We've got a rental firm that builds its own drill rigs and wants a bare crawler undercarriage with steel tracks to put under them. No engine, tank or controls; those sit on the rig. Each base carries 6.3 t and the whole machine is 8 t gross. Their customers drive through rubble and mud, hit kerbs and never clean anything, and whatever gets bent or worn has to be replaceable in the firm's own yard. A track should be tightened on site with a grease gun. Figure on 200 a year at a middle price: it has to last, but nobody pays for show.

It must get through a 1.4 m passage and stay under 2.8 m long. It should straddle a 200 mm stone across the middle half metre, and keep average ground pressure under 80 kPa. We want about 2.7 km/h and a 25 degree climb, and it must hold itself on that slope when the oil pressure goes. The rig supplies 82 L/min a side at 240 bar, 300 at most, through two G1/2 lines and a G1/4 case drain per side. The rig's stop button just centres its travel valves.

The rig is fixed on differently for each order, so give it flat seats no higher than 500 mm. The folded mast lies across the machine at mid-length, on a flat rest 1,200 mm long with its top at 1,060 mm. Count on 500 kg there, possibly all on one end, with two M16 bolts 180 mm apart in the middle. The rig also needs an M20 bolt point over each track, 523 mm from the centreline, seat at 650 mm, 100 kg each. And we need points to lash the machine on a truck and to crane it complete.

**Design reasoning**

**What 8 t asks of each track**

The machine weighs 78.5 kN. I assume a rolling drag of 0.1 and a sideways drag of 0.6 in a skid turn.

- Climb: 78.5 x (sin 25° + 0.1 cos 25°) = 40 kN, or 20 kN a track. On a 229 mm pitch radius that is 4.6 kN m.
- Skid turn on the level: 0.6 x 78.5 x 1.92 / (4 x 0.97) + 3.9 = 27 kN a track, or 6.2 kN m. This sets the drive's rated torque.
- Holding on the slope: 78.5 x sin 25° / 2 x 0.229 = 3.8 kN m a track.
- Host: 61.8 kN on the crossbeams. Since each order fixes it differently, one beam must bear all of it.

**Fitting the passage**

The track centres are 970 mm apart and the shoes 300 wide. Over the drive covers' screws the machine is 1,272 mm wide, which leaves 64 mm a side for a machine that steers by skidding. The wheels are 1,923 mm apart, and 39 links of 135 mm pitch go round them.

| Choice | Taken | Alternative | Why it loses |
|---|---|---|---|
| Shoe width | 300 mm, 68 kPa | 250 mm | 78.5 kN / (2 x 250 x 1,923) = 82 kPa |
| | | 350 mm | 40 mm a side left in the passage |
| Reduction | Two planetary stages, 37.3:1 | One stage | 13 teeth in a ring of 77 give 6.9:1, so the motor grows from 67 to 360 cm³ |
| | | Slow motor on the wheel | 2,500 cm³, and a brake 37 times stronger |
| Frame | Side frames bolted to crossbeams | One weldment | One bent side means cutting the frame |
| Mast posts | On the middle crossbeam | On the side frames | The upper track run passes over the side frames |
| Recoil | Two nested springs, 99 kN at the stop | Outer spring alone | 75 kN, below the 91 kN of peak reverse torque |

**Frame, crossbeams and mast rest**

Each side frame is a bent 10 mm top and outer wall. Its inner wall is a separate plate, so rails, ribs and bulkhead can be welded in before that side is closed.

Three 140 x 180 x 6 hollow sections join the sides, undersides at 240 mm and tops at 420. With the whole host on one, 61.8 x 0.97 / 4 = 15 kN m over about 186 cm³ gives 81 MPa. Each joint has six M20 bolts and two 16 mm dowels, between faces milled after welding.

Two 120 x 80 x 6 posts carry the rest. For shocks I double the mast's weight to 9.8 kN and put it on one end. The 15 mm top plate overhangs its gussets by 67 mm and bears 125 MPa; one post alone would bear about 70 MPa. The bolt points are 15 mm wings on the posts, over the tracks. One post also carries a 30 mm round bar.

**A drive inside the sprocket**

Nine 20 mm pistons on a 73 mm circle, with an 18° swash plate, displace 67.1 cm³. At 240 bar that is 256 N m; times 37.3 and 87% efficiency it gives 8.31 kN m at the sprocket, and 10.38 at 300 bar. 82 L/min, less 4% leakage and 1.2 L/min through the brake's bleed, gives 31 rpm.

The motor sits in a fixed hub. The ring housing turns round it on two 160 x 200 x 20 angular contact bearings, and the sprocket's middle plane lies between their outer faces. One 77-tooth ring serves both stages. The slow stage carries 84% of the torque, so it gets four 50 mm planets on trunnions cast with the hub; the fast stage has three 20 mm planets. I estimate 1,470 MPa on the slow flanks at rated torque.

Twelve M14 bolts hold the hub. At about 78 kN each and friction 0.12 they resist 12 x 78 x 0.12 x 0.118 = 13 kN m, over the 10.4 peak.

The brake acts on the fast shaft. Twenty-four springs push 24 x 51 x 7 = 8.6 kN on six friction faces; at friction 0.1 and 57 mm radius that is 293 N m, or 10.9 kN m at the sprocket, before friction in the gears adds to it. Oil at 31 bar lifts it, taken from the travel lines through a 50 bar reducing valve. Centred valves therefore close it, provided they vent both lines. Valves that don't would leave it open on trapped oil, so a 0.6 mm bore in the brake piston bleeds that into the case. At the 25 bar where the brake begins to close, it passes 0.65 x 0.28 mm² x 77 m/s = 14 cm³/s, or 0.8 L/min, far more than a centred spool should leak. The counterbalance valve holds the machine for the few seconds this takes. The rig's oil filter has to keep the bore clear, so we must ask the firm how fine it is.

**Chain, wheels and recoil**

Bushes use every second gap of a 21-tooth sprocket. The count is odd, so each gap works every second turn. Pins run greased behind lip seals.

Six bottom rollers a side, a carrier roller and the idler share one joint: 40 mm axle, two flanged bushes, two metal face seals and pinned collars. If half the machine stands on one roller, its bushes bear 39,000 / (2 x 40 x 36) = 14 MPa.

In reverse the idler takes twice the chain's pull: 73 kN rated, 91 at peak. The springs are preloaded to 66 kN, so they give 6 mm at rated torque and 23 of their 30 mm at peak. A 50 mm rod, pushed out by grease, sets the tension; when the springs begin to give, the grease stands at 66 kN / 1,963 mm² = 336 bar. Let in by 70 mm, it frees 140 mm of chain, more than one pitch.

**Materials and processes at 200 a year**

| Pieces | Material | Process | What it asks of the shape |
|---|---|---|---|
| Frame and portal plates | S355 | Laser, the 40 mm gussets flame cut, some bent; welded | Joint faces and drive seats machined after welding |
| Crossbeams, posts, rails, strips | S355 | Sawn stock | Square ends; drains in hollow sections |
| Links and shoes, 15,600 a year of each kind | 42CrMo4 | Forged, milled | 5° draft, stock on working faces |
| Roller shells | 42CrMo4 | Forged, turned, hardened | Necked middle |
| Sprocket, idler, ring housing | 42CrMo4 | Sand cast, machined, hardened | Draft and fillets |
| Hub | Ductile iron | Sand cast, machined | Planets run on separate hard sleeves |
| Suns and planets | 16MnCr5 | Hobbed, case hardened | Free run-out for the hob |
| Track pins, axles, tie rod | 42CrMo4 | Turned; all but the tie rod hardened and ground | Plain diameters |
| Piston rod, cylinder, collars, cover | C45 | Turned | Concentric steps |
| Recoil springs | Spring steel | Hot coiled | Ground ends, opposite hands |

Bought: rotary groups, valve heads, brake discs and springs, bearings, wheel bushes, seals, grease valves, lifting points, hose ends and fasteners.

**Hoses, assembly and yard repairs**

Each motor's two 21 mm working hoses and 14 mm drain run forward to a bracket behind the rear crossbeam, where the rig connects. There is no wiring.

Side frames get their rollers first, then the crossbeams are bolted between them. Complete drives follow, then preloaded spring packs with idlers, hoses, and last the chains and shoes.

A bottom roller hangs on two M16 bolts, and a shoe on four M12. The grease valve lies behind a cover with two M8 screws. A headed master pin opens the chain, but it is a press fit and needs a pusher.

**Check against the brief**

- Payload 6.3 t: met, 81 MPa in one crossbeam, or 162 if shocks double the load, against a yield of 355. Gross 8 t: to be tested. The pieces add up to about 1,655 kg, which gives 7.96 t and leaves only some 45 kg, so the first one must be weighed.
- Width 1,272 of 1,400 mm, length about 2,480 of 2,800 mm: met.
- 200 mm stone in the middle half metre: met, 240 mm. Beside the tracks the motor guards hang to 106 mm.
- Ground pressure: met, 68 kPa.
- Speed: to be tested, 31 x 10.5 x 0.135 x 60 / 1,000 = 2.64 km/h, 2% under the 2.7 asked for. The 4% leakage is assumed, so the first machine must be timed at 82 L/min.
- Climb: met on torque, 4.6 of 8.3 kN m; grip to be tested. A tight turn on the full slope needs about 9.4 kN m, above rated. It takes about 270 bar, within the 300 that the rig gives at most.
- Holding without pressure: met, 10.9 against 3.8 kN m.
- Oil supply and ports: met, each valve head takes 82 L/min and 300 bar through two G1/2 ports and a G1/4 drain.
- Rig seats at 420 mm (500 at most), mast rest at 1,060 mm with 18 mm holes 180 mm apart, bolt points at 650 mm: met.
- Mast on one end: met, 125 of the same 355 MPa at twice its weight. 100 kg on a bolt point, doubled: met, 1,960 x 80 / 4,500 = 35 MPa where the wing leaves its gussets.
- Lashing: to be tested. The four rings are rated 5.3 t each. Pulled straight out, one bends its 10 mm wall with 52 x 41 x 146 / 187 = 1,660 N m. Some 150 mm of bare wall would bear 660 MPa; with the 60 mm rib that is welded inside behind each rear ring it bears 130. At the front the yokes leave room only for a 40 mm rib between the upper guide rail and the top, so these walls are not yet proven. Their stress with rail and rib must be worked out first, and a thicker wall chosen if it passes yield; then a pull at the full load must prove them. Plates under the saddles would push these out past the shoes.
- Craning: to be tested. Two rings sharing 8 t bear 4 t each, but the shoes stand 24 mm outside the rings' pivots. Slings need a spreader wide enough to lead them clear of the shoes and of the rig above. Our lifting instructions give its least width as 1,224 mm plus two thirds of its height above the rings, so 2.9 m at 2.5 m up, and tell the firm to add what its rig needs. The slings' middles then pass 35 mm outside the upper shoes, even where these sag to 176 mm above the pivots, and each ring bears 4.2 t.
- Grease-gun tensioning: met, the rod can go out 40 mm further as the chain wears.
- Yard repair: met for what is bolted on. Worn chain joints need a track press, and the mast posts come off only with their crossbeam. A portable press to suit these pins and bushes comes with the first machine. A recoil spring pack must be changed whole: it stays loaded to 66 kN and may be opened only in a spring press.
- Hard use: to be tested. At their stop the recoil springs bear 743 and 759 MPa in plain shear, acceptable only as a rare stroke. In a hard turn against a kerb I estimate that motor gussets of 25 mm would bear about 340 MPa, close to yield. At 40 mm they raise the section modulus at their waist, motor plate included, from 65 to 96 cm³ and bear about 230 MPa, for 4 kg more.
- Life in mud: not shown. The slow flanks' 1,470 MPa is close to the 1,500 or so that case-hardened gears endure. Lives of gears, bearings and chain must be worked out from the firm's yearly hours, and the seals tried in mud.
- Side slopes: the narrow gauge limits them, to be checked with each rig's centre of mass. Broadside on 25° the machine tips about its lower track's middle with the common centre of mass of rig and undercarriage 485 / tan 25° = 1,040 mm up. A 200 mm stone under the upper track adds 12°, and I keep 3° more for soft ground, so on 25° each rig must keep that one below 485 / tan 40° = 578 mm. With a higher one it may cross or turn only on slopes 15° below its tipping angle, which is 16° for 800 mm; the instructions say so.
- Price: not costed; forgings, castings and bought parts must be quoted at 200 a year before release.

I won't release the model that follows until its parts are quoted and a first frame has passed the pull at its rings; the press must be ready by the first delivery.

design.py (build123d, millimetres) builds the pieces and their assembly, and ends with product, the parts list, where each made piece names the folder of its shop programs. Its other words: bodies: what moves as one, the first standing still; joins: how the copies of a body hold; joints: a tree, each at 0 in the pose drawn; stops: copies that meet at the end of a range; loops: pins that close a linkage; couples: gears, screws, belts and cables; followers: pushed along until they touch; rolls: how it runs on the floor; springs: their two ends; cables: drawn only; order: each copy with the way it comes from, and how far; show: about six seconds of the product at work; along: threaded on before the wire is fixed; part_of: the larger machine; carries: the load of its use; yearly: how many are made in a year; spec: the ratings, loads, sizes and flows of such a product; drives: what moves each axis; tools: tool points with their payload. Part 1 of 3:

FILE: design.py
"""Steel crawler undercarriage, 8 t class, with a transverse mast rest. The idlers are at the front, toward -x."""

import math

from build123d import *


# v is measured outward from the middle of a track. Turned pieces are lists of corners, (diameter, z);
# a third number is that corner's chamfer, or its radius if negative.

# ---- Layout
SIDES = {"left": -1, "right": 1}
GAUGE, CENTRES, SPROCKET_X = 970, 1923, 962
IDLER_X = SPROCKET_X - CENTRES

# ---- Chain and shoes. A link's x runs from its bush to its pin, and its z toward the shoe.
PITCH, LINKS, MASTER_LINK = 135, 39, 22
PIN_D, BUSH_D, BUSH_BORE, PRESS = 22, 35, 22.4, 0.08
RAIL, SHOE_FACE, EYE_R, RAIL_LAP, LINK_STEP = 34, 30, 29, 12, 34
LINK_INNER, LINK_PARTING, LINK_OUTER, LINK_GAP = 24, 40.5, 57, 1
FORGING_DRAFT, LINK_STOCK = 5, 2.5
SHOE_BOLTS = [(44.5, 36), (90.5, 45)]  # along the link, and to each side
SHOE_BOLT_HOLE, NUT_SEAT, WINDOW_W, WINDOW_H, WINDOW_R, SHOE_NUT = 12.5, 16, 26, 30, 4.1, (19, 11)
SHOE_W, SHOE_T, SHOE_END, MUD_HOLE = 300, 8, 133, 22
GROUSER_H, GROUSERS = 14, [(15, 16, 10), (67.5, 14, 8), (120, 16, 10)]  # place, root and tip
LIP_R, LIP_T, LIP_ANGLE, LIP_ROOT, NOTCH = 29, 6, 34, 24, (22.5, 58.5)
PIN_Z = SHOE_FACE + SHOE_T + GROUSER_H
PIN_EYE, TRACK_SEAL = LINK_PARTING + LINK_GAP / 2, (32, 3)  # the pin eye's inner face, and its counterbore for the seal of the greased joint
PIN_END, BUSH_END, MASTER_TAIL, MASTER_HEAD, MASTER_LOCK = LINK_OUTER + 1, PIN_EYE - 0.2, 66, 62, 60
TRACK_PIN = [(0, -PIN_END), (PIN_D + PRESS, -PIN_END, 1), (PIN_D + PRESS, PIN_END, 1), (0, PIN_END)]
MASTER_PIN = [(0, -MASTER_TAIL), (PIN_D + PRESS, -MASTER_TAIL, 1), (PIN_D + PRESS, LINK_OUTER), (30, LINK_OUTER), (30, MASTER_HEAD, 1), (0, MASTER_HEAD)]
TRACK_BUSH = [(BUSH_BORE, -BUSH_END, 0.5), (BUSH_D + PRESS, -BUSH_END, 1), (BUSH_D + PRESS, BUSH_END, 1), (BUSH_BORE, BUSH_END, 0.5)]

# ---- Sprocket: a bush lies in every second gap
TEETH, TOOTH_W, TIP_R, SEAT_R, FLANK = 21, 36, 243, 17.7, 30
RIM_R, WEB_T, CASTING_DRAFT = 192, 20, 3
WEB_HOLE, WEB_HOLES, SPROCKET_HOLES_D, IDLER_HOLES_D = 8, 6, 330, 280  # they drain the wheels' webs, and hold them on the mill
LINK_ANGLE = 720 / TEETH
PITCH_R = PITCH / 2 / math.sin(math.radians(LINK_ANGLE / 2))
AXLE_Z = PIN_Z + PITCH_R
FIRST_PIN = 90 - 2 * LINK_ANGLE  # from the sprocket's lowest point; the third bush is then its rearmost

# ---- Side frames
BEAM_W, BEAM_T, BEAM_R, BEAM_TOP, BEAM_FOOT, NOSE_X, TAIL_X = 230, 10, 15, 375, 178, -1060, 665
WALL_V = BEAM_W / 2
NOSE_CUT, IDLER_SLOT_W, IDLER_SLOT_X = (45, 90), 120, -672  # the slot ends under the nose tie
GREASE_X, GREASE_Z, GREASE_WINDOW, GREASE_COVER, GREASE_SCREW = -169, 275, (56, 124), (80, 170, 3), 74  # a spanner swings 47 degrees in the window
STRIP_W, STRIP_T, STRIP_V, STRIP_X = 50, 20, 105, -1000
STRIP_Z = BEAM_FOOT - STRIP_T
END_PLATE_T, END_PLATE_W, END_PLATE_Z = 12, 250, (130, 393)
POCKET_X = TAIL_X + END_PLATE_T
MOTOR_PLATE_T, MOTOR_PLATE_V, MOTOR_PLATE_R, POCKET_TAPER = 20, -102, 182, 15
DRIVE_SEAT = (274, 1)  # faced with the bore once the side frame is welded
MOTOR_GUARD_R, MOTOR_GUARD_T, MOTOR_GUARD_W, MOTOR_GUARD_LEG = 167, 8, 68, 240
GUSSET_T, GUSSET_RISE = 40, 66
GUSSET = [(0, 0), (155, 0), (155, 6), (45, 55), (15, 145), (0, 145)]  # its toe runs out beside the drive's flange, behind the sprocket
GUIDE_W, GUIDE_T, GUIDE_X, GUIDE_PLAY = 25, 20, (-1050, -555), 3  # the rails are welded against a gauge, on the sides away from the yoke
TIE_W, TIE_H, TIE_X = 45, 30, -700
TIE_RELIEF = IDLER_SLOT_X - TIE_X  # a bevel under the nose tie clears the idler with the adjuster let in and the springs at their stop
STOP_BAR_D, STOP_BAR_X, STOP_BAR_V, STOP_BAR_HOLE = 40, 155, (-45, 90), (12, 15)
RING_XS, RING_Z, RING_BAR, RING_W, RING_BEND, RING_SIDE = (-670, 510), 324, 22, 78, 20, 67
SADDLE_L, SADDLE_BASE, SADDLE_H, SADDLE_SLOT, RING_OUT = 38, 64, 33, 23, 12
RIB_T, FRONT_RIB, REAR_RIB = 10, 40, 60  # inside the wall behind each saddle; the front one stands on the guide rail, above the yokes and beside the idler
GUARD_L, GUARD_FOOT, GUARD_H, GUARD_T, GUARD_R, GUARD_V, GUARD_BOLT, GUARD_NOTCH = 270, 200, 94, 8, 15, 70, 90, (90, 58)

# ---- Crossbeams and portal
CROSS_XS, CROSS_W, CROSS_H, CROSS_WALL, CROSS_R, CROSS_Z = (-520, 0, 520), 140, 180, 6, 12, 330
SEAT_W, SEAT_T, SEAT_Z, SEAT_WINDOW, FLANGE_T, FLANGE_RIM = 240, 23, (205, 350), (130, 85, 20), 18, 12  # both are faced after welding
FLANGE_VENT, DOWEL, DOWELS = (100, 66, 287), (16, 40), [(-50, 220), (50, 220)]  # the vent (wide, high, z) lies wholly behind the seat
DRAIN_D, DRAIN_IN = 10, 25  # under each end of a crossbeam, and at each post's foot
FLANGE_BOLTS, M20_HOLE = [(x, z) for x in (-96, 96) for z in (230, 277.5, 325)], 22
CROSS_END = GAUGE / 2 - WALL_V - SEAT_T - FLANGE_T
CROSS_TOP = CROSS_Z + CROSS_H / 2
POST_Y, POST_W, POST_D, POST_WALL, POST_R, POST_TOP = 238, 120, 80, 6, 9, 1045
POST_FACE = POST_Y + POST_D / 2
TOP_L, TOP_W, TOP_T, TOP_HOLE, TOP_HOLE_Y = 1200, 140, 15, 18, 90
BRACE_T, BRACE_X, TOP_BRACE, WING_BRACE, SOFFIT_T = 8, 46, (255, 84, 14), (165, 50, 8), 6  # braces: length, root, tip
WING_Z, WING_L, WING_T, WING_HOLE, WING_HOLE_AT = 635, 305, 15, 22, 245
SIDE_BAR_D, SIDE_BAR_L, SIDE_BAR_Z = 30, 225, 780
HOSE_BRACKET, HOSE_BRACKET_Y, HOSE_X, HOSE_STEP = (90, 140, 6), 120, 50, 45

# ---- One joint serves rollers, carrier rollers and idlers: axle, flanged bushes, face seals, pinned collars
AXLE_D, AXLE_PLAY, WHEEL_END, WHEEL_BORE = 40, 0.05, 68, 48
SEAL_BORE, SEAL_D, SEAL_W, SEAL_V, SEAL_GAP = 54, 68, 8, 59.5, 1  # type DF: each half has a square bore of its own, one in the wheel and one in the collar
BUSH_SEAT_V, BUSH_FLANGE, WHEEL_BUSH_L, BUSH_STEP_D = 47.5, (56, 3), 36, 58
COLLAR_D, COLLAR_HUB, COLLAR_V, COLLAR_PIN_V, LOCK_PIN_D, LOCK_PIN_L = 78, 52, (50.7, SEAL_V + SEAL_W, 78), 73, 6, 70
AXLE_RING_V, AXLE_RING, AXLE_GROOVE_W = 60, (36, 2.5), 3.4
JOURNAL = AXLE_D - AXLE_PLAY
ROLLER_XS, TREAD_D, ROLLER_FLANGE_D, ROLLER_NECK_D = [-645, *[-415 + 250 * k for k in range(5)]], 112, 132, 90  # the first stands behind the idler's travel
ROLLER_Z, GUARD_X = PIN_Z + RAIL + TREAD_D / 2, ROLLER_XS[2]
SHAFT_END, SHAFT_FLAT_V, SHAFT_TOP, SHAFT_UNDER, M16_HOLE = 126, COLLAR_V[2], STRIP_Z - ROLLER_Z, 12, 17.5  # the flats end level with the collars, clear of the welded strips
CARRIER_X, CARRIER_D, BRACKET_T, BRACKET_BASE, BRACKET_R = 20, 90, 25, 170, 36
BRACKET_V, BRACKET_BORE, CARRIER_WASHER, CARRIER_THREAD = -COLLAR_V[2] - 1 - BRACKET_T, 30, (17, 40, 6), 22
CARRIER_Z = round(AXLE_Z + PITCH_R) - RAIL - CARRIER_D / 2
IDLER_D, IDLER_W, RIDGE_D, RIDGE_W, IDLER_RIM_D, IDLER_WEB, IDLER_HUB_D = 369.4, 112, 396, 42, 340, 16, 95
YOKE_T, YOKE_H, YOKE_NOSE, YOKE_L, YOKE_SCREW, JOINING_T, ROD_PILOT = 25, 80, 50, 215, 22, 40, (30, 8)
YOKE_V = COLLAR_V[2] + YOKE_T / 2
OIL_WAY = (-11, 4, 8)  # in the front of the idler's axle, the side that the chain's pull compresses: off its middle, its floor, and its outlet between the bushes


def both_ends(half):
    """The corners of a piece that is alike at both ends, from those on its +z side, outside first."""
    return half + [(d, -z, *edge) for d, z, *edge in half[::-1]]


def groove(d, floor, z, width):
    """A groove's four corners, toward +z, or toward -z if the width is negative."""
    return [(d, z - width / 2), (floor, z - width / 2), (floor, z + width / 2), (d, z + width / 2)]


WHEEL_SEATS = [(COLLAR_D + 2 * SEAL_GAP, WHEEL_END, 0.5), (COLLAR_D + 2 * SEAL_GAP, SEAL_V - SEAL_GAP / 2), (SEAL_D, SEAL_V - SEAL_GAP / 2, 1), (SEAL_D, SEAL_V - SEAL_W),
               (BUSH_STEP_D, SEAL_V - SEAL_W), (BUSH_STEP_D, BUSH_SEAT_V), (WHEEL_BORE, BUSH_SEAT_V, 1)]
AXLE_GROOVE = groove(JOURNAL, AXLE_RING[0], AXLE_RING_V, AXLE_GROOVE_W)
ROLLER_SHELL = both_ends([(ROLLER_NECK_D, 13, -4), (TREAD_D, 22, -2), (TREAD_D, 59.5, -2), (ROLLER_FLANGE_D, 62, -1.5), (ROLLER_FLANGE_D, WHEEL_END, 1), *WHEEL_SEATS])
CARRIER_SHELL = both_ends([(CARRIER_D, WHEEL_END, 2), *WHEEL_SEATS])
ROLLER_SHAFT = both_ends([*AXLE_GROOVE, (JOURNAL, SHAFT_END, 1), (0, SHAFT_END)])
IDLER_AXLE = both_ends([*AXLE_GROOVE, (JOURNAL, COLLAR_V[2] + YOKE_T, 1), (0, COLLAR_V[2] + YOKE_T)])
CARRIER_TAIL, CARRIER_SHOULDER, CARRIER_NOSE = BRACKET_V + 1, BRACKET_V + BRACKET_T, COLLAR_V[2] + 2
CARRIER_SHAFT = [(0, CARRIER_TAIL), (BRACKET_BORE - 0.1, CARRIER_TAIL, 1), (BRACKET_BORE - 0.1, CARRIER_SHOULDER), (JOURNAL, CARRIER_SHOULDER, 0.5),
                 *[(d, -z) for d, z in AXLE_GROOVE[::-1]], *AXLE_GROOVE, (JOURNAL, CARRIER_NOSE, 1), (0, CARRIER_NOSE)]
WHEEL_COLLAR = [(AXLE_D, COLLAR_V[0], 1), (COLLAR_HUB, COLLAR_V[0], 0.5), (COLLAR_HUB, SEAL_V + SEAL_GAP / 2), (COLLAR_D, SEAL_V + SEAL_GAP / 2, 0.5),
                (COLLAR_D, COLLAR_V[2], 1), (AXLE_D, COLLAR_V[2], 0.5)]

# ---- Tensioner, rearward from the joining plate
ADJUST, RECOIL, ROD_D, ROD_PLAY, ROD_L, ROD_THREADS = 70, 30, 50, 0.1, 152, (32, 20)
ROD_SPIGOT, GUIDE_RING_W, BACKUP_T, SEAL_WASHER = (40, 131.5), 10, 3, (13.5, 44, 4)  # guide ring, back-up ring and seal slide on the spigot, and a washer keeps them
CYLINDER_D, CYLINDER_L, CYLINDER_HEAD, CYLINDER_WAY, GREASE_WAY, SPRING_PLATE_T = 94, 325, 10, 14, 10.2, 20
CYLINDER_HEAD_D, CYLINDER_BODY, CYLINDER_TAIL_D, CYLINDER_FLOOR = 104, (84, 178), 52, 166
# Two nested springs of opposite hands with ground ends, 679 and 409 N/mm: 66 kN as fitted, about twice the pull at which a track slips,
# and 99 kN at the stop, over the 91 kN of peak torque in reverse
SPRING_D, SPRING_WIRE, SPRING_L, SPRING_FREE, SPRING_COILS = 160, 32, 370, 450, 7.5
INNER_SPRING_D, INNER_SPRING_WIRE, INNER_SPRING_FREE, INNER_SPRING_COILS = 90, 18, 243, 7
TIE_ROD_D, TIE_PITCH, TIE_NUT = 36, 3, (55, 36)  # the nut, across flats and high, passes through the bulkhead
SEAT_FLANGE, SEAT_STEP, SEAT_PILOT, SEAT_BORE, BULKHEAD_T, BULKHEAD_FOOT = 12, 8, (68, 8), TIE_ROD_D + 0.5, 25, 203
TIE_ROD_L, TIE_NOSE, TIE_THREAD, TIE_NUT_THREAD, TIE_FLOOR = 187, (20, 13.5), 42, 62, 51
TIE_SEAL, VALVE_SEAL = (14.2, 20, 1.5), (12.2, 18, 1.5)  # copper rings; the tie rod is drawn tight on its own, which locks it
TIE_BORES = [(TIE_SEAL[1] + 1, TIE_FLOOR), (TIE_ROD_D - TIE_PITCH, TIE_THREAD + 2 * TIE_PITCH)]  # wide and deep: the pocket that centres the ring, and the thread's core
ROD_X = IDLER_X + YOKE_L + JOINING_T
CYLINDER_X = ROD_X + ADJUST
SPRING_X = CYLINDER_X + CYLINDER_HEAD + SPRING_PLATE_T
BULKHEAD_X = SPRING_X + SPRING_L + SEAT_FLANGE
TIE_ROD_X = CYLINDER_X + CYLINDER_L - TIE_FLOOR + TIE_SEAL[2]
SEAT_SPIGOT = SPRING_X + SPRING_L - CYLINDER_X - CYLINDER_L - RECOIL
INNER_SPRING_X = CYLINDER_X + CYLINDER_BODY[1]
INNER_SPRING_L = SPRING_X + SPRING_L - SEAT_STEP - INNER_SPRING_X
PISTON_ROD = [(0, -ROD_PILOT[1]), (ROD_PILOT[0] - 0.1, -ROD_PILOT[1], 1), (ROD_PILOT[0] - 0.1, 0), (ROD_D - ROD_PLAY, 0, 1),
              (ROD_D - ROD_PLAY, ROD_SPIGOT[1], 0.3), ROD_SPIGOT, (ROD_SPIGOT[0], ROD_L, 1), (0, ROD_L)]
CYLINDER = [(60, 0, 0.5), (CYLINDER_HEAD_D, 0, 1), (CYLINDER_HEAD_D, CYLINDER_HEAD, 0.5), (CYLINDER_D + PRESS, CYLINDER_HEAD), (CYLINDER_D + PRESS, CYLINDER_HEAD + SPRING_PLATE_T),
            (CYLINDER_D - 1, CYLINDER_HEAD + SPRING_PLATE_T + 2), (CYLINDER_D - 1, CYLINDER_HEAD + 2 * SPRING_PLATE_T), (CYLINDER_BODY[0], CYLINDER_HEAD + 2 * SPRING_PLATE_T + 8),
            (*CYLINDER_BODY, 1), (CYLINDER_TAIL_D, CYLINDER_BODY[1], -1), (CYLINDER_TAIL_D, CYLINDER_L, 2), (CYLINDER_WAY, CYLINDER_L), (CYLINDER_WAY, CYLINDER_FLOOR), (ROD_D, CYLINDER_FLOOR),
            (ROD_D, 11), (ROD_D + 3, 7), (60, 7)]
SPRING_SEAT = [(SEAT_BORE, -SEAT_SPIGOT, 1), (CYLINDER_TAIL_D, -SEAT_SPIGOT, 2), (CYLINDER_TAIL_D, -SEAT_STEP, -1), (CYLINDER_D - 1, -SEAT_STEP, 1), (CYLINDER_D - 1, 0, -1), (SPRING_D, 0, 0.5),
               (SPRING_D, SEAT_FLANGE, 1), (SEAT_PILOT[0], SEAT_FLANGE), (SEAT_PILOT[0], SEAT_FLANGE + SEAT_PILOT[1], 1), (SEAT_BORE, SEAT_FLANGE + SEAT_PILOT[1], 0.5)]
TIE_ROD = [(GREASE_WAY, 0), (TIE_NOSE[0], 0, 0.5), (TIE_NOSE[0], TIE_NOSE[1] - 2), (TIE_ROD_D, TIE_NOSE[1] - 2, 2), (TIE_ROD_D, TIE_ROD_L, 2), (GREASE_WAY, TIE_ROD_L)]

# ---- Travel drive, along v: 67.1 cm3 piston motor, spring-applied brake, two planetary stages in one ring
# At 8310 N m the slow stage's flanks bear 1470 MPa and its roots 450; the fast stage's flanks bear 1270
MODULE, PRESSURE_ANGLE, SHIFT, BACKLASH = 2.5, 25, 0.2, 0.15
FAST_SUN_Z, FAST_PLANET_Z, SLOW_SUN_Z, SLOW_PLANET_Z, RING = 13, 32, 17, 30, 77
FAST_STAGE, SLOW_STAGE = 1 + RING / FAST_SUN_Z, 1 + RING / SLOW_SUN_Z
RATIO = FAST_STAGE * SLOW_STAGE - 1  # 37.3, reversed
FAST_R, SLOW_R, RING_TIP_R, RING_ROOT_R = MODULE * (FAST_SUN_Z + FAST_PLANET_Z) / 2, MODULE * (SLOW_SUN_Z + SLOW_PLANET_Z) / 2, 93.5, 98.9
FAST_ANGLES, SLOW_ANGLES = (0, 120, 240), [360 * k / (SLOW_SUN_Z + RING) for k in (0, 23, 47, 70)]  # the slow planets stand in opposed pairs, as evenly as their teeth allow
FAST_CAGE, SLOW_CAGE, NEEDLE_PLAY = (35, 45, 20), (45, 53, 25), 0.02  # raceways g5 and G6
PIN_SEAT_D, PLANET_PRESS, PIN_HEAD = 30, 0.05, (52, 3)
TRUNNION_D, TRUNNION_PLAY, TRUNNION_FILLET, TRUNNION_THREAD, SLEEVE_FLANGE, SLOW_WASHER_D = 40, 0.05, 4, 15, (62, 3), 65
HOLDER_D, HOLDER_BORE, HOLDER_T, HOLDER_SINK = 156, 60, 8, 18
SLOW_W, FAST_W, THRUST_T, END_PLAY = 50, 20, 1, 0.2
HUB_BACK, HUB_FLANGE, HUB_NOSE, HUB_PILOT_D, HUB_FLANGE_D, HUB_FLOOR = -111, (MOTOR_PLATE_V + MOTOR_PLATE_T - DRIVE_SEAT[1], -61), 25, 200, 268, 0
SLEEVE_L = SLEEVE_FLANGE[1] + SLOW_W + 2 * END_PLAY + THRUST_T
HOLDER_V, NUT_PASS_D = HUB_NOSE + SLEEVE_L, 157.6  # the ring nut passes over the trunnions
FRAME_PCD, SPROCKET_PCD, COVER_PCD, HEAD_PCD, DRIVE_BOLTS, HEAD_BOLTS, M14_HOLE = 236, 264, 218, 180, 12, 8, 15.5
MAIN_BEARING, BEARING_V, SNAP_T, SNAP_GROOVE_D, NUT_T, NUT_D, SPANNER_PCD, LOCK_SCREW_L = (160, 200, 20), -33, 3, 203, 14, 184, 172, 12
FRONT_BEARING, SHAFT_SEAL, BEARING_PRESS, PILOT_PLAY = (30, 62, 16), (47, 7), 0.03, 0.2
INNER_SEAT, OUTER_SEAT, FRONT_SEAT = MAIN_BEARING[0] + BEARING_PRESS, MAIN_BEARING[1] - 2 * BEARING_PRESS, FRONT_BEARING[1] - 0.01
SHAFT_SEAL_V = HUB_FLOOR + FRONT_BEARING[2]
SHAFT_FLOAT = 0.4  # of the motor's shaft, between the ribs of its two bearings
REAR_SHOULDER = HUB_BACK + SHAFT_FLOAT
SNAP_V = BEARING_V + MAIN_BEARING[2]
NUT_V = SNAP_V + SNAP_T + MAIN_BEARING[2]
DRIVE_SEAL, DRIVE_SEAL_V, SEAL_CUP_BORE, SEAL_CUP_D = (190, 212, 10), -45, 176, 222  # type DF: one half in the housing, the other in a cup on the hub
HOUSING_D, HOUSING_FLANGE_D, HOUSING_FLANGE_T, HOUSING_END, COVER_T, COVER_IN, COVER_RING_V = 236, 292, 22, 139, 8, 130.5, 134.5
GEAR_V, GEAR_END, COVER_SINK, PLUG_R = 27, 128, 4, 60
CARRIER_V, CARRIER_T, CARRIER_DISC_D, CARRIER_BORE, SPLINE_D = 91, 14, 164, 38, 45
FAST_V = CARRIER_V + CARRIER_T
SUN_SHAFT_D, SUN_HEX, SUN_HEX_V = 22, 18, (3, 25)
PISTONS, PISTON_D, PISTON_L, PISTON_PCD, SWASH_ANGLE, SWASH_V, SWASH_PIN = 9, 20, 57, 73, 18, -20, (-40, 8)
PISTON_BALL, PISTON_NECK, PISTON_BORE_L, SLIPPER_SOLE = 14, (10, 9), 53, 4
BALL_V = -(SLIPPER_SOLE + PISTON_BALL / 2) / math.cos(math.radians(SWASH_ANGLE))  # from the swash plate's face
BARREL_D, BARREL_V, CHAMBER_D, BARREL_KEY_D = 102, (-106, -48), 106, 6
BRAKE_V, BRAKE_BORES, BRAKE_STEP_V, DISC_T, DISCS, BRAKE_LIFT = -50, (146, 160), -85, 2.5, 3, 1.5
BRAKE_PIN_PCD, BRAKE_SPRING_PCD, BRAKE_SPRINGS, BRAKE_POCKET, BRAKE_RING_VS = 132, 123.5, 24, (14.5, 27.5), (-78, -98)
BRAKE_SPRING_D, BRAKE_SPRING_WIRE, BRAKE_SPRING_FREE, BRAKE_SPRING_COILS, BRAKE_SPRING_RATE = 14, 2.8, 42, 8.5, 51
BRAKE_GROOVE, COVER_GROOVE, LEAD_IN = (4.8, 4), (195.2, 4), (2.2, 3)  # O-rings: under the bore and wide; floor and wide; a bore's mouth of 20 degrees
BRAKE_PIN, BRAKE_PIN_L, HEAD_DOWEL_L, HEAD_THREAD, COVER_THREAD = (8, 14), 35, 24, 19, 19  # diameter and depth; lengths; tapped depths
BRAKE_NOSE, HEAD_SPIGOT = (122, 5.5), (146, 6)  # the piston's nose passes inside the pins, which stand 2 beyond the lifted pack; the spigot's bore and length
BRAKE_BLEED = 0.6  # from the piston's step into a spring's pocket, which is open to the case
BRAKE_FACE = BRAKE_V - (2 * DISCS + 1) * DISC_T
BRAKE_BACK = HUB_BACK + HEAD_SPIGOT[1] + BRAKE_LIFT
BRAKE_SPRING_L = BRAKE_BACK + BRAKE_POCKET[1] - HUB_BACK
BRAKE_OIL = ((90, HUB_BACK), (78, BRAKE_STEP_V - 1.5), 4)  # from the valve head to the piston's step, and the bore
HEAD_RING, HEAD_GROOVE = (163, 2), (162.2, 167.2, HUB_BACK - 1.5)  # inside the head's screws: the groove's inner and outer wall, and its floor
HEAD_DOWEL_HOLE = 8.3
PORT_RING, PORT_SEAT = (7, 1.5), (10, 1.15)  # seals that way between valve head and hub
HEAD_T, HEAD_BLOCK, PORT_V, PORT_STEP = 20, (110, 124, 37), HUB_BACK - 38, 38
G_HALF, G_QUARTER = (20.955, 1.814), (13.157, 1.337)  # ISO 228 port threads: diameter, pitch
TIP_D = {teeth: MODULE * (teeth + 2 + 2 * shift) for teeth, shift in ((FAST_SUN_Z, SHIFT), (SLOW_SUN_Z, SHIFT), (FAST_PLANET_Z, -SHIFT), (SLOW_PLANET_Z, -SHIFT))}
HUB = [(34, HOLDER_V), (NUT_PASS_D, HOLDER_V), (NUT_PASS_D, HUB_NOSE), (MAIN_BEARING[0], HUB_NOSE - 1.3), (MAIN_BEARING[0], NUT_V + 1), (156, NUT_V + 1), (156, NUT_V - 3), (MAIN_BEARING[0], NUT_V - 3),
       (INNER_SEAT, NUT_V - 4), (INNER_SEAT, BEARING_V), (172, BEARING_V), (172, DRIVE_SEAL_V), (SEAL_CUP_BORE + PRESS, DRIVE_SEAL_V - 8), (SEAL_CUP_BORE + PRESS, HUB_FLANGE[1]),
       (HUB_FLANGE_D, HUB_FLANGE[1], 1), (HUB_FLANGE_D, HUB_FLANGE[0], 1), (HUB_PILOT_D - PILOT_PLAY, HUB_FLANGE[0]), (HUB_PILOT_D - PILOT_PLAY, HUB_BACK, 1),
       (BRAKE_BORES[1] + LEAD_IN[0], HUB_BACK), (BRAKE_BORES[1], HUB_BACK + LEAD_IN[1]), (BRAKE_BORES[1], BRAKE_STEP_V),
       (BRAKE_BORES[0] + LEAD_IN[0], BRAKE_STEP_V), (BRAKE_BORES[0], BRAKE_STEP_V + LEAD_IN[1]), (BRAKE_BORES[0], BRAKE_V), (CHAMBER_D, BRAKE_V, 0.5),
       (CHAMBER_D, HUB_FLOOR), (FRONT_SEAT, HUB_FLOOR, 0.5), (FRONT_SEAT, SHAFT_SEAL_V), (SHAFT_SEAL[0], SHAFT_SEAL_V, 0.5), (SHAFT_SEAL[0], SHAFT_SEAL_V + SHAFT_SEAL[1]), (34, SHAFT_SEAL_V + SHAFT_SEAL[1])]
TRUNNION = [(0, HUB_NOSE - 1), (SLEEVE_FLANGE[0], HUB_NOSE - 1), (SLEEVE_FLANGE[0], HUB_NOSE), (TRUNNION_D - TRUNNION_PLAY, HUB_NOSE, -TRUNNION_FILLET), (TRUNNION_D - TRUNNION_PLAY, HOLDER_V, 0.5), (0, HOLDER_V)]
SLEEVE_MOUTH = TRUNNION_FILLET + 0.2  # a radius that clears the trunnion's fillet
SLEEVE = [(TRUNNION_D, 0, -SLEEVE_MOUTH), (SLEEVE_FLANGE[0], 0), SLEEVE_FLANGE, (SLOW_CAGE[0] - NEEDLE_PLAY, SLEEVE_FLANGE[1]), (SLOW_CAGE[0] - NEEDLE_PLAY, SLEEVE_L, 0.3), (TRUNNION_D, SLEEVE_L)]
PIN_TOP = THRUST_T + FAST_W + 2 * END_PLAY
PLANET_PIN = [(0, -CARRIER_T), (PIN_SEAT_D + PLANET_PRESS, -CARRIER_T, 1), (PIN_SEAT_D + PLANET_PRESS, 0), (FAST_CAGE[0] - NEEDLE_PLAY, 0, 0.3), (FAST_CAGE[0] - NEEDLE_PLAY, PIN_TOP),
              (PIN_HEAD[0], PIN_TOP), (PIN_HEAD[0], PIN_TOP + PIN_HEAD[1], 0.5), (0, PIN_TOP + PIN_HEAD[1])]
SEAL_CUP = [(SEAL_CUP_BORE, HUB_FLANGE[1], 0.5), (SEAL_CUP_D, HUB_FLANGE[1]), (SEAL_CUP_D, DRIVE_SEAL_V - SEAL_GAP / 2, 0.5), (DRIVE_SEAL[1], DRIVE_SEAL_V - SEAL_GAP / 2, 1),
            (DRIVE_SEAL[1], DRIVE_SEAL_V - DRIVE_SEAL[2]), (SEAL_CUP_BORE, DRIVE_SEAL_V - DRIVE_SEAL[2])]
HOUSING = [(2 * RING_TIP_R, GEAR_END), (MAIN_BEARING[1], GEAR_END), (MAIN_BEARING[1], HOUSING_END, 1), (HOUSING_D - PILOT_PLAY, HOUSING_END, 1.5),
           (HOUSING_D - PILOT_PLAY, -WEB_T / 2), (HOUSING_FLANGE_D, -WEB_T / 2, 1), (HOUSING_FLANGE_D, -WEB_T / 2 - HOUSING_FLANGE_T, 1),
           (HOUSING_D, -WEB_T / 2 - HOUSING_FLANGE_T), (HOUSING_D, HUB_FLANGE[1] + SEAL_GAP, 1), (SEAL_CUP_D + 2 * SEAL_GAP, HUB_FLANGE[1] + SEAL_GAP, 0.5),
           (SEAL_CUP_D + 2 * SEAL_GAP, DRIVE_SEAL_V + SEAL_GAP / 2), (DRIVE_SEAL[1], DRIVE_SEAL_V + SEAL_GAP / 2, 1), (DRIVE_SEAL[1], DRIVE_SEAL_V + DRIVE_SEAL[2]),
           (OUTER_SEAT, DRIVE_SEAL_V + DRIVE_SEAL[2], 1), (OUTER_SEAT, SNAP_V), (SNAP_GROOVE_D, SNAP_V), (SNAP_GROOVE_D, SNAP_V + SNAP_T), (OUTER_SEAT, SNAP_V + SNAP_T),
           (OUTER_SEAT, GEAR_V), (2 * RING_TIP_R, GEAR_V)]
COVER = [(0, COVER_IN), (MAIN_BEARING[1] - 0.1, COVER_IN, 1), *groove(MAIN_BEARING[1] - 0.1, COVER_GROOVE[0], COVER_RING_V, COVER_GROOVE[1]),
         (MAIN_BEARING[1] - 0.1, HOUSING_END), (HOUSING_D - PILOT_PLAY, HOUSING_END, 0.5), (HOUSING_D - PILOT_PLAY, HOUSING_END + COVER_T, 1.5), (0, HOUSING_END + COVER_T)]
RING_NUT = [(MAIN_BEARING[0], 0, 0.5), (174, 0), (174, 1), (NUT_D, 1, 0.5), (NUT_D, NUT_T, 1), (MAIN_BEARING[0], NUT_T, 0.5)]
SPACER = [(MAIN_BEARING[0] + 0.2, 0), (174, 0), (174, SNAP_T), (MAIN_BEARING[0] + 0.2, SNAP_T)]
CARRIER = [(CARRIER_BORE, 0), (CARRIER_DISC_D, 0, 1), (CARRIER_DISC_D, CARRIER_T, 1), (CARRIER_BORE, CARRIER_T)]
FAST_SUN = [(0, SUN_HEX_V[0]), (SUN_SHAFT_D - 0.1, SUN_HEX_V[0], 1), (SUN_SHAFT_D - 0.1, FAST_V + END_PLAY), (TIP_D[FAST_SUN_Z], FAST_V + END_PLAY),
            (TIP_D[FAST_SUN_Z], COVER_IN - END_PLAY), (0, COVER_IN - END_PLAY)]
SLOW_SUN = [(SUN_SHAFT_D, HUB_NOSE + END_PLAY, 0.5), (TIP_D[SLOW_SUN_Z], HUB_NOSE + END_PLAY), (TIP_D[SLOW_SUN_Z], CARRIER_V), (SPLINE_D, CARRIER_V), (SPLINE_D, FAST_V), (SUN_SHAFT_D, FAST_V, 0.5)]
BRAKE_PISTON = [(CHAMBER_D, BRAKE_FACE, 0.5), (BRAKE_NOSE[0], BRAKE_FACE, 0.5), (BRAKE_NOSE[0], BRAKE_FACE - BRAKE_NOSE[1]), (BRAKE_BORES[0] - 0.1, BRAKE_FACE - BRAKE_NOSE[1], 0.5),
                *groove(BRAKE_BORES[0] - 0.1, BRAKE_BORES[0] - BRAKE_GROOVE[0], BRAKE_RING_VS[0], -BRAKE_GROOVE[1]), (BRAKE_BORES[0] - 0.1, BRAKE_STEP_V - 2), (BRAKE_BORES[1] - 0.1, BRAKE_STEP_V - 2, 3),
                *groove(BRAKE_BORES[1] - 0.1, BRAKE_BORES[1] - BRAKE_GROOVE[0], BRAKE_RING_VS[1], -BRAKE_GROOVE[1]), (BRAKE_BORES[1] - 0.1, BRAKE_BACK, 0.5), (CHAMBER_D, BRAKE_BACK, 0.5)]


def planet_blank(teeth, cage, width):
    return [(cage[1] + NEEDLE_PLAY, 0, 0.5), (TIP_D[teeth], 0), (TIP_D[teeth], width), (cage[1] + NEEDLE_PLAY, width, 0.5)]


UP, DOWN = (Align.CENTER, Align.CENTER, Align.MIN), (Align.CENTER, Align.CENTER, Align.MAX)


def polar(radius, degrees):
    return radius * math.cos(math.radians(degrees)), radius * math.sin(math.radians(degrees))


def circle_of(diameter, count, start=0):
    return [polar(diameter / 2, start + 360 * k / count) for k in range(count)]


# ---- Sketches that several pieces share
def half_section(corners):
    with BuildSketch(Plane.XZ) as section:
        Polygon(*[(d / 2, z) for d, z, *_ in corners], align=None)
        for d, z, size in [corner for corner in corners if len(corner) == 3]:
            corner = section.vertices().sort_by_distance((d / 2, z, 0))[0]
            chamfer(corner, size) if size > 0 else fillet(corner, -size)
    return section.sketch


def turned(corners):
    with BuildPart() as piece:
        revolve(half_section(corners), Axis.Z)
    return piece.part


def involute(teeth, shift, tip_r=None, root_r=None, backlash=BACKLASH, turn=0):
    """Outline of a spur gear; a tooth points along x before it is turned."""
    pitch_r, pressure = MODULE * teeth / 2, math.radians(PRESSURE_ANGLE)
    tip_r, root_r, base_r = tip_r or TIP_D[teeth] / 2, root_r or pitch_r + MODULE * (shift - 1.25), pitch_r * math.cos(pressure)

    def half_tooth(r):
        roll = math.acos(min(base_r / r, 1))
        return math.degrees((math.pi / 2 + 2 * shift * math.tan(pressure) - backlash / MODULE) / teeth + math.tan(pressure) - pressure - math.tan(roll) + roll)

    start_r = max(base_r, root_r)
    radii = [start_r + (tip_r - start_r) * part for part in (0, 0.15, 0.4, 0.7, 1)]
    edges = []
    for middle in [turn + 360 * k / teeth for k in range(teeth)]:
        for way in (-1, 1):
            flank = [polar(r, middle + way * half_tooth(r)) for r in radii]
            edges += [Edge.make_three_point_arc(*flank[:3]), Edge.make_three_point_arc(*flank[2:])]
            if root_r < base_r:
                edges.append(Edge.make_line(polar(root_r, middle + way * half_tooth(root_r)), flank[0]))
        edges.append(Edge.make_three_point_arc(*[polar(tip_r, middle + way * half_tooth(tip_r)) for way in (-1, 0, 1)]))
        edges.append(Edge.make_three_point_arc(*[polar(root_r, middle + a) for a in (half_tooth(root_r), 180 / teeth, 360 / teeth - half_tooth(root_r))]))
    return Face(Wire(edges))


def ring_teeth():
    return involute(RING, -SHIFT, RING_ROOT_R, RING_TIP_R, -BACKLASH, 180 / RING)


def carrier_spline():
    return involute(SLOW_SUN_Z, SHIFT, SPLINE_D / 2 + 0.5, CARRIER_BORE / 2 + 1, BACKLASH - 0.1)


# ---- Chain
def link_forging(hand):
    """Two offset eyes that draw from the parting, with stock on the rail, the shoe face and the eyes' faces."""
    top, rail, far = SHOE_FACE + LINK_STOCK, -RAIL - LINK_STOCK, PITCH - LINK_STEP
    with BuildSketch() as eye:
        with BuildLine():
            arc = CenterArc((0, 0), EYE_R, 90, 115)
            Polyline(arc @ 1, (-RAIL_LAP, rail), (far, rail), (far, top), (LINK_STEP + 4, top), (LINK_STEP - 12, EYE_R), arc @ 0)
        make_face()
        fillet([v for v in eye.vertices() if v.X > far - 1 or v.Y < rail + 1], 4)
    with BuildPart() as forging:
        parting = Plane.XZ.offset(-hand * LINK_PARTING)
        extrude(parting * eye.sketch, LINK_PARTING - LINK_INNER, dir=(0, -hand, 0), taper=FORGING_DRAFT)
        extrude(parting * mirror(eye.sketch, Plane.YZ.offset(PITCH / 2), mode=Mode.PRIVATE), LINK_OUTER - LINK_PARTING, dir=(0, hand, 0), taper=FORGING_DRAFT)
    return forging.part


def make_link_left(hand=1):
    relief = LINK_STEP - 1
    with BuildPart() as link:
        add(link_forging(hand))
        with Locations((PITCH / 2, 0, (SHOE_FACE - RAIL) / 2)):
            Box(2 * PITCH, SHOE_W, SHOE_FACE + RAIL, mode=Mode.INTERSECT)
        with Locations((relief - PITCH / 2, hand * LINK_PARTING, 0), (PITCH * 1.5 - relief, hand * LINK_PARTING, 0)):
            Box(PITCH, LINK_GAP, PITCH, mode=Mode.SUBTRACT)
        with BuildSketch(Plane.XZ):
            Circle(BUSH_D / 2)
            with Locations((PITCH, 0)):
                Circle(PIN_D / 2)
            with Locations(*[(x, NUT_SEAT - WINDOW_H / 2) for x, _ in SHOE_BOLTS]):
                RectangleRounded(WINDOW_W, WINDOW_H, WINDOW_R)
        extrude(amount=PITCH, both=True, mode=Mode.SUBTRACT)
        with Locations(Plane((PITCH, hand * PIN_EYE, 0), z_dir=(0, hand, 0))):
            Cylinder(TRACK_SEAL[0] / 2, TRACK_SEAL[1], align=UP, mode=Mode.SUBTRACT)
        with Locations(*[(x, hand * y, SHOE_FACE) for x, y in SHOE_BOLTS]):
            Hole(SHOE_BOLT_HOLE / 2, SHOE_FACE - NUT_SEAT + 2)
    return link.part


def make_link_right():
    return make_link_left(hand=-1)


def shoe_section():
    """Three grousers, and a lip that curves round the bush under the next shoe."""
    back, inside = SHOE_FACE + SHOE_T, LIP_R - LIP_T
    ribs = [point for x, root, tip in GROUSERS for point in ((x - root / 2, back), (x - tip / 2, PIN_Z), (x + tip / 2, PIN_Z), (x + root / 2, back))]
    with BuildSketch(Plane.XZ) as section:
        with BuildLine():
            outer, inner = CenterArc((0, 0), LIP_R, 86, LIP_ANGLE + 4), CenterArc((0, 0), inside, 90, LIP_ANGLE)
            Polyline(outer @ 0, *ribs, (SHOE_END - 1, back), (SHOE_END, SHOE_FACE), (LIP_ROOT, SHOE_FACE), (LIP_ROOT / 2, inside), inner @ 0)
            Line(inner @ 1, outer @ 1)
        make_face()
    return section.sketch


def shoe_forging():
    with BuildPart() as forging:
        extrude(shoe_section(), SHOE_W, both=True)
        with BuildSketch(Plane.XY.offset(SHOE_FACE / 2)):
            Rectangle(3 * PITCH, SHOE_W + SHOE_FACE * math.tan(math.radians(FORGING_DRAFT)))
        extrude(amount=PIN_Z, taper=FORGING_DRAFT, mode=Mode.INTERSECT)
    return forging.part


def make_shoe():
    with BuildPart() as shoe:
        add(shoe_forging())
        with Locations(*[(0, way * sum(NOTCH) / 2, SHOE_FACE) for way in (-1, 1)]):
            Box(PITCH, NOTCH[1] - NOTCH[0], SHOE_FACE, align=DOWN, mode=Mode.SUBTRACT)
        with Locations(*[(x, way * y) for x, y in SHOE_BOLTS for way in (-1, 1)]):
            Hole(SHOE_BOLT_HOLE / 2)
        with Locations(*[(x, 0) for x, _ in SHOE_BOLTS]):
            Hole(MUD_HOLE / 2)
    return shoe.part


def make_track_pin():
    return turned(TRACK_PIN)


def make_track_bush():
    return turned(TRACK_BUSH)


def make_master_pin():
    with BuildPart() as pin:
        revolve(half_section(MASTER_PIN), Axis.Z)
        with Locations(Pos(0, 0, -MASTER_LOCK) * Rot(90, 0, 0)):
            Hole(2)
    return pin.part


def sprocket_outline():
    """Seats for the bushes, straight flanks and a land on each tip."""
    dx, dy = polar(SEAT_R, 90 + FLANK)
    ux, uy = polar(1, FLANK)
    along = (PITCH_R + dx) * ux + dy * uy
    length = math.sqrt(along**2 + TIP_R**2 - (PITCH_R + dx) ** 2 - dy**2) - along
    foot, tip = Vector(PITCH_R + dx, dy), Vector(PITCH_R + dx + length * ux, dy + length * uy)
    other_foot, other_tip = Vector(foot.X, -foot.Y), Vector(tip.X, -tip.Y)
    gap = [Edge.make_line(other_tip, other_foot), Edge.make_three_point_arc(other_foot, (PITCH_R - SEAT_R, 0), foot), Edge.make_line(foot, tip),
           Edge.make_three_point_arc(tip, polar(TIP_R, 180 / TEETH), other_tip.rotate(Axis.Z, 360 / TEETH))]
    return Face(Wire([edge.rotate(Axis.Z, 360 * k / TEETH) for k in range(TEETH) for edge in gap]))


def sprocket_recess(way):
    return turned([(0, way * WEB_T / 2), (2 * RIM_R - 24, way * WEB_T / 2, -10), (2 * RIM_R, way * TOOTH_W / 2), (0, way * TOOTH_W / 2)])


def make_sprocket():
    with BuildPart() as sprocket:
        extrude(sprocket_outline(), TOOTH_W / 2, both=True)
        add([sprocket_recess(way) for way in (-1, 1)], mode=Mode.SUBTRACT)
        Hole(HOUSING_D / 2)
        with Locations(*circle_of(SPROCKET_PCD, DRIVE_BOLTS)):
            Hole(M14_HOLE / 2)
        with Locations(*circle_of(SPROCKET_HOLES_D, WEB_HOLES)):
            Hole(WEB_HOLE / 2)
    return sprocket.part

# ---- Side frames
def make_side_beam_left(outboard=-1):
    """Top and outer wall; the top is z = 0."""
    # The channel is too deep for the brake, so its inner wall is welded on
    depth, wall, inside = BEAM_TOP - BEAM_FOOT, outboard * WALL_V, outboard * (WALL_V - BEAM_T)
    with BuildPart() as beam:
        with BuildSketch(Plane.YZ.offset(NOSE_X)) as section:
            Polygon(*[(-wall, 0), (-wall, -BEAM_T), (inside, -BEAM_T), (inside, -depth), (wall, -depth), (wall, 0)][::outboard], align=None)
            fillet(section.vertices().sort_by_distance((wall, 0))[0], BEAM_R + BEAM_T)
            fillet(section.vertices().sort_by_distance((inside, -BEAM_T))[0], BEAM_R)
        extrude(amount=TAIL_X - NOSE_X)
        with BuildSketch(Plane.XZ):
            Polygon((NOSE_X, -depth), (NOSE_X + NOSE_CUT[0], -depth), (NOSE_X, NOSE_CUT[1] - depth), align=None)
        extrude(amount=BEAM_W, both=True, mode=Mode.SUBTRACT)
        with BuildSketch(), Locations((NOSE_X, 0)):
            RectangleRounded(2 * (IDLER_SLOT_X - NOSE_X), IDLER_SLOT_W, BEAM_T)
        extrude(amount=-BEAM_T, mode=Mode.SUBTRACT)
    return beam.part


def make_side_beam_right():
    return make_side_beam_left(outboard=1)


def make_inner_wall():
    top = BEAM_TOP - BEAM_T
    with BuildPart() as wall:
        with BuildSketch():
            Polygon((NOSE_X, top), (NOSE_X, BEAM_FOOT + NOSE_CUT[1]), (NOSE_X + NOSE_CUT[0], BEAM_FOOT), (TAIL_X, BEAM_FOOT), (TAIL_X, top), align=None)
            with Locations((GREASE_X, GREASE_Z)):
                RectangleRounded(*GREASE_WINDOW, 15, mode=Mode.SUBTRACT)
                with GridLocations(0, 2 * GREASE_SCREW, 1, 2):
                    Circle(4, mode=Mode.SUBTRACT)  # M8
            with Locations(*[(x + dx, z) for x in CROSS_XS for dx, z in FLANGE_BOLTS + DOWELS]):
                Circle(M20_HOLE / 2, mode=Mode.SUBTRACT)  # behind the seats: room for the bolts' tips, the tap and the reamer
        extrude(amount=BEAM_T)
    return wall.part


STRIP_HOLES = sorted([*ROLLER_XS, GUARD_X - GUARD_BOLT, GUARD_X + GUARD_BOLT])


def make_roller_strip():
    with BuildPart() as strip:
        with Locations(((STRIP_X + TAIL_X) / 2, 0)):
            Box(TAIL_X - STRIP_X, STRIP_W, STRIP_T, align=UP)
        with Locations(*[(x, 0) for x in STRIP_HOLES]):
            Hole(8)  # M16
    return strip.part


def make_end_plate():
    with BuildPart() as plate:
        with BuildSketch():
            RectangleRounded(END_PLATE_W, END_PLATE_Z[1] - END_PLATE_Z[0], 18)
        extrude(amount=END_PLATE_T)
    return plate.part


def make_motor_plate():
    front, shoulder = POCKET_X - SPROCKET_X, polar(MOTOR_PLATE_R, 90 + POCKET_TAPER)
    half = shoulder[1] - (shoulder[0] - front) * math.tan(math.radians(POCKET_TAPER))
    with BuildPart() as plate:
        with BuildSketch():
            with BuildLine():
                arc = CenterArc((0, 0), MOTOR_PLATE_R, -90 - POCKET_TAPER, 180 + 2 * POCKET_TAPER)
                Polyline(arc @ 1, (front, half), (front, -half), arc @ 0)
            make_face()
        extrude(amount=MOTOR_PLATE_T)
        with Locations((0, 0, MOTOR_PLATE_T)):
            CounterBoreHole(HUB_PILOT_D / 2, DRIVE_SEAT[0] / 2, DRIVE_SEAT[1])  # H8, for the drive's pilot
        with Locations(*circle_of(FRAME_PCD, DRIVE_BOLTS, 180 / DRIVE_BOLTS)):
            Hole(M14_HOLE / 2)
    return plate.part


def make_motor_guard():
    leg = Vector(polar(MOTOR_GUARD_LEG, 180 + POCKET_TAPER))
    with BuildPart() as guard:
        with BuildSketch():
            with BuildLine():
                arcs = [CenterArc((0, 0), r, -90 - POCKET_TAPER, 180 + 2 * POCKET_TAPER) for r in (MOTOR_GUARD_R, MOTOR_GUARD_R + MOTOR_GUARD_T)]
                for end, run in ((1, leg), (0, Vector(leg.X, -leg.Y))):
                    Polyline(arcs[0] @ end, arcs[0] @ end + run, arcs[1] @ end + run, arcs[1] @ end)
            make_face()
        extrude(amount=MOTOR_GUARD_W)
    return guard.part


def make_motor_gusset():
    with BuildPart() as gusset:
        with BuildSketch() as outline:
            Polygon(*GUSSET, align=None)
            fillet(outline.vertices().sort_by_distance(GUSSET[3])[0], 40)
        extrude(amount=GUSSET_T / 2, both=True)
    return gusset.part


def make_bulkhead():
    top, foot = BEAM_TOP - BEAM_T - AXLE_Z, BULKHEAD_FOOT - AXLE_Z
    with BuildPart() as plate:
        with BuildSketch() as outline:
            with Locations((0, (top + foot) / 2)):
                Rectangle(BEAM_W - 2 * BEAM_T, top - foot)
            chamfer(outline.vertices().group_by(Axis.Y)[-1], BEAM_R + 3)
            Circle(SEAT_PILOT[0] / 2 + 0.3, mode=Mode.SUBTRACT)
        extrude(amount=BULKHEAD_T)
    return plate.part


def ring_rib(width, height):
    """Its x is outward and its y up, from the corner between outer wall and top."""
    with BuildPart() as rib:
        with BuildSketch() as outline:
            Rectangle(width, height, align=(Align.MAX, Align.MAX))
            fillet(outline.vertices().sort_by_distance((0, 0))[0], BEAM_R + 1)
        extrude(amount=RIB_T / 2, both=True)
    return rib.part


def make_front_rib():
    return ring_rib(FRONT_RIB, BEAM_TOP - BEAM_T - AXLE_Z - (YOKE_H + GUIDE_PLAY) / 2 - GUIDE_T)


def make_rear_rib():
    return ring_rib(REAR_RIB, BEAM_TOP - BEAM_T - BULKHEAD_FOOT)


def make_guide_rail():
    with BuildPart() as rail:
        Box(GUIDE_X[1] - GUIDE_X[0], GUIDE_W, GUIDE_T)
    return rail.part


def make_nose_tie():
    with BuildPart() as tie:
        Box(TIE_W, BEAM_W - 2 * BEAM_T, TIE_H)
        with BuildSketch(Plane.XZ), Locations((-TIE_W / 2, -TIE_H / 2)):
            Polygon((0, 0), (TIE_RELIEF, 0), (0, TIE_RELIEF), align=None)
        extrude(amount=IDLER_SLOT_W / 2, both=True, mode=Mode.SUBTRACT)
    return tie.part


def make_stop_bar():
    length = STOP_BAR_V[1] - STOP_BAR_V[0]
    with BuildPart() as bar:
        Cylinder(STOP_BAR_D / 2, length, align=UP)
        add(Pos(0, 0, length) * blind_hole(*STOP_BAR_HOLE), mode=Mode.SUBTRACT)
    return bar.part


def make_carrier_bracket():
    foot = BEAM_TOP - CARRIER_Z
    with BuildPart() as bracket:
        with BuildSketch():
            with BuildLine():
                arc = CenterArc((0, 0), BRACKET_R, 40, 100)
                Polyline(arc @ 1, (-BRACKET_BASE / 2, foot + 10), (-BRACKET_BASE / 2, foot), (BRACKET_BASE / 2, foot), (BRACKET_BASE / 2, foot + 10), arc @ 0)
            make_face()
        extrude(amount=BRACKET_T)
        Hole(BRACKET_BORE / 2)
    return bracket.part


def make_chain_guard():
    """An angle whose top is z = 0 and whose y is v; it straddles the end of a roller."""
    edge, bend = STRIP_V + STRIP_W / 2, GUARD_R + GUARD_T
    with BuildPart() as guard:
        with BuildSketch(Plane.YZ) as section:
            Polygon((edge, 0), (GUARD_V, 0), (GUARD_V, -GUARD_H), (GUARD_V + GUARD_T, -GUARD_H), (GUARD_V + GUARD_T, -GUARD_T), (edge, -GUARD_T), align=None)
            fillet(section.vertices().sort_by_distance((GUARD_V, 0))[0], bend)
            fillet(section.vertices().sort_by_distance((GUARD_V + GUARD_T, -GUARD_T))[0], GUARD_R)
        extrude(amount=GUARD_L / 2, both=True)
        with BuildSketch(Plane.XZ):
            RectangleRounded(GUARD_NOTCH[0], 2 * GUARD_NOTCH[1], 20)
            for way in (-1, 1):
                Polygon((way * GUARD_L / 2, -GUARD_H / 2), (way * GUARD_L / 2, -GUARD_H), (way * GUARD_FOOT / 2, -GUARD_H), align=None)
        extrude(amount=-edge, mode=Mode.SUBTRACT)
        with Locations((-GUARD_BOLT, STRIP_V), (GUARD_BOLT, STRIP_V)):
            Hole(M16_HOLE / 2)
    return guard.part


def make_grease_cover():
    with BuildPart() as cover:
        with BuildSketch():
            RectangleRounded(*GREASE_COVER[:2], 15)
        extrude(amount=GREASE_COVER[2])
        with GridLocations(0, 2 * GREASE_SCREW, 1, 2):
            Hole(4.5)
    return cover.part


# ---- Crossbeams and portal
def box_section(width, height, wall, radius):
    with BuildSketch() as section:
        RectangleRounded(width, height, radius)
        RectangleRounded(width - 2 * wall, height - 2 * wall, radius - wall, mode=Mode.SUBTRACT)
    return section.sketch


def make_crossbeam():
    with BuildPart() as beam:
        extrude(box_section(CROSS_W, CROSS_H, CROSS_WALL, CROSS_R), CROSS_END, both=True)
        with Locations(*[Pos(0, -CROSS_H / 2, way * (CROSS_END - DRAIN_IN)) * Rot(90, 0, 0) for way in (-1, 1)]):
            Hole(DRAIN_D / 2, 2 * CROSS_WALL)
    return beam.part


def make_beam_seat():
    with BuildPart() as seat:
        with BuildSketch(), Locations((0, sum(SEAT_Z) / 2 - CROSS_Z)):
            RectangleRounded(SEAT_W, SEAT_Z[1] - SEAT_Z[0], 15)
            RectangleRounded(*SEAT_WINDOW, mode=Mode.SUBTRACT)
        extrude(amount=SEAT_T)
        with Locations(*[(x, z - CROSS_Z) for x, z in FLANGE_BOLTS]):
            Hole(10)  # M20
        with Locations(*[(x, z - CROSS_Z) for x, z in DOWELS]):
            Hole(DOWEL[0] / 2)
    return seat.part


def make_beam_flange():
    with BuildPart() as flange:
        with BuildSketch() as outline:
            with Locations((0, sum(SEAT_Z) / 2 - CROSS_Z)):
                Rectangle(SEAT_W, SEAT_Z[1] - SEAT_Z[0])
            Rectangle(CROSS_W + 2 * FLANGE_RIM, CROSS_H + 2 * FLANGE_RIM)
            fillet(outline.vertices(), 15)
            with Locations((0, FLANGE_VENT[2] - CROSS_Z)):
                RectangleRounded(*FLANGE_VENT[:2], 20, mode=Mode.SUBTRACT)
        extrude(amount=FLANGE_T)
        with Locations(*[(x, z - CROSS_Z) for x, z in FLANGE_BOLTS]):
            Hole(M20_HOLE / 2)
        with Locations(*[(x, z - CROSS_Z) for x, z in DOWELS]):
            Hole((DOWEL[0] + PILOT_PLAY) / 2)
    return flange.part


def make_post():
    with BuildPart() as post:
        extrude(box_section(POST_W, POST_D, POST_WALL, POST_R), POST_TOP - CROSS_TOP)
        with Locations(Pos(-POST_W / 2, 0, DRAIN_D) * Rot(0, -90, 0)):
            Hole(DRAIN_D / 2, 2 * POST_WALL)
    return post.part


def make_top_plate():
    with BuildPart() as plate:
        with BuildSketch():
            RectangleRounded(TOP_W, TOP_L, 10)
        extrude(amount=TOP_T)
        with Locations(*[(0, way * TOP_HOLE_Y) for way in (-1, 1)]):
            Hole(TOP_HOLE / 2)  # bolt holes between the posts
    return plate.part


def brace(length, root, tip):
    with BuildPart() as plate:
        with BuildSketch():
            Polygon((0, 0), (0, -root), (length, -tip), (length, 0), align=None)
        extrude(amount=BRACE_T / 2, both=True)
    return plate.part


def make_top_gusset():
    return brace(*TOP_BRACE)


def make_wing_gusset():
    return brace(*WING_BRACE)


SOFFIT_ANGLE = math.degrees(math.atan2(TOP_BRACE[1] - TOP_BRACE[2], TOP_BRACE[0]))


def make_soffit():
    with BuildPart() as plate:
        Box(round(TOP_BRACE[0] / math.cos(math.radians(SOFFIT_ANGLE))), POST_W, SOFFIT_T, align=(Align.MIN, Align.CENTER, Align.MAX))
    return plate.part


def make_wing():
    with BuildPart() as wing:
        with BuildSketch() as outline:
            Rectangle(WING_L, POST_W, align=(Align.MIN, Align.CENTER))
            fillet(outline.vertices().group_by(Axis.X)[-1], 8)
        extrude(amount=WING_T)
        with Locations((WING_HOLE_AT, 0)):
            Hole(WING_HOLE / 2)
    return wing.part


def make_side_bar():
    with BuildPart() as bar:
        Cylinder(SIDE_BAR_D / 2, SIDE_BAR_L, align=UP)
    return bar.part


def make_hose_bracket():
    with BuildPart() as bracket:
        with BuildSketch() as outline:
            Rectangle(*HOSE_BRACKET[:2], align=(Align.MIN, Align.CENTER))
            fillet(outline.vertices().group_by(Axis.X)[-1], 15)
        extrude(amount=HOSE_BRACKET[2] / 2, both=True)
        with Locations((HOSE_X, -HOSE_STEP), (HOSE_X, HOSE_STEP)):
            Hole(10.75)  # G1/2 bulkhead ends
        with Locations((HOSE_X, 0)):
            Hole(6.75)  # G1/4
    return bracket.part


# ---- Rollers and idlers
def shell(corners):
    with BuildPart() as piece:
        revolve(half_section(corners), Axis.Z)
        with BuildSketch(Plane.YZ):
            Circle(5)  # M10 oil plug
        extrude(amount=ROLLER_FLANGE_D, mode=Mode.SUBTRACT)
    return piece.part


def make_roller_shell():
    return shell(ROLLER_SHELL)


def make_carrier_shell():
    return shell(CARRIER_SHELL)


def pin_holes(*places):
    """Cutters for the lock pins across an axle, at these v."""
    return [Solid.make_cylinder(LOCK_PIN_D / 2, 2 * YOKE_H, Plane((0, -YOKE_H, v), z_dir=(0, 1, 0))) for v in places]
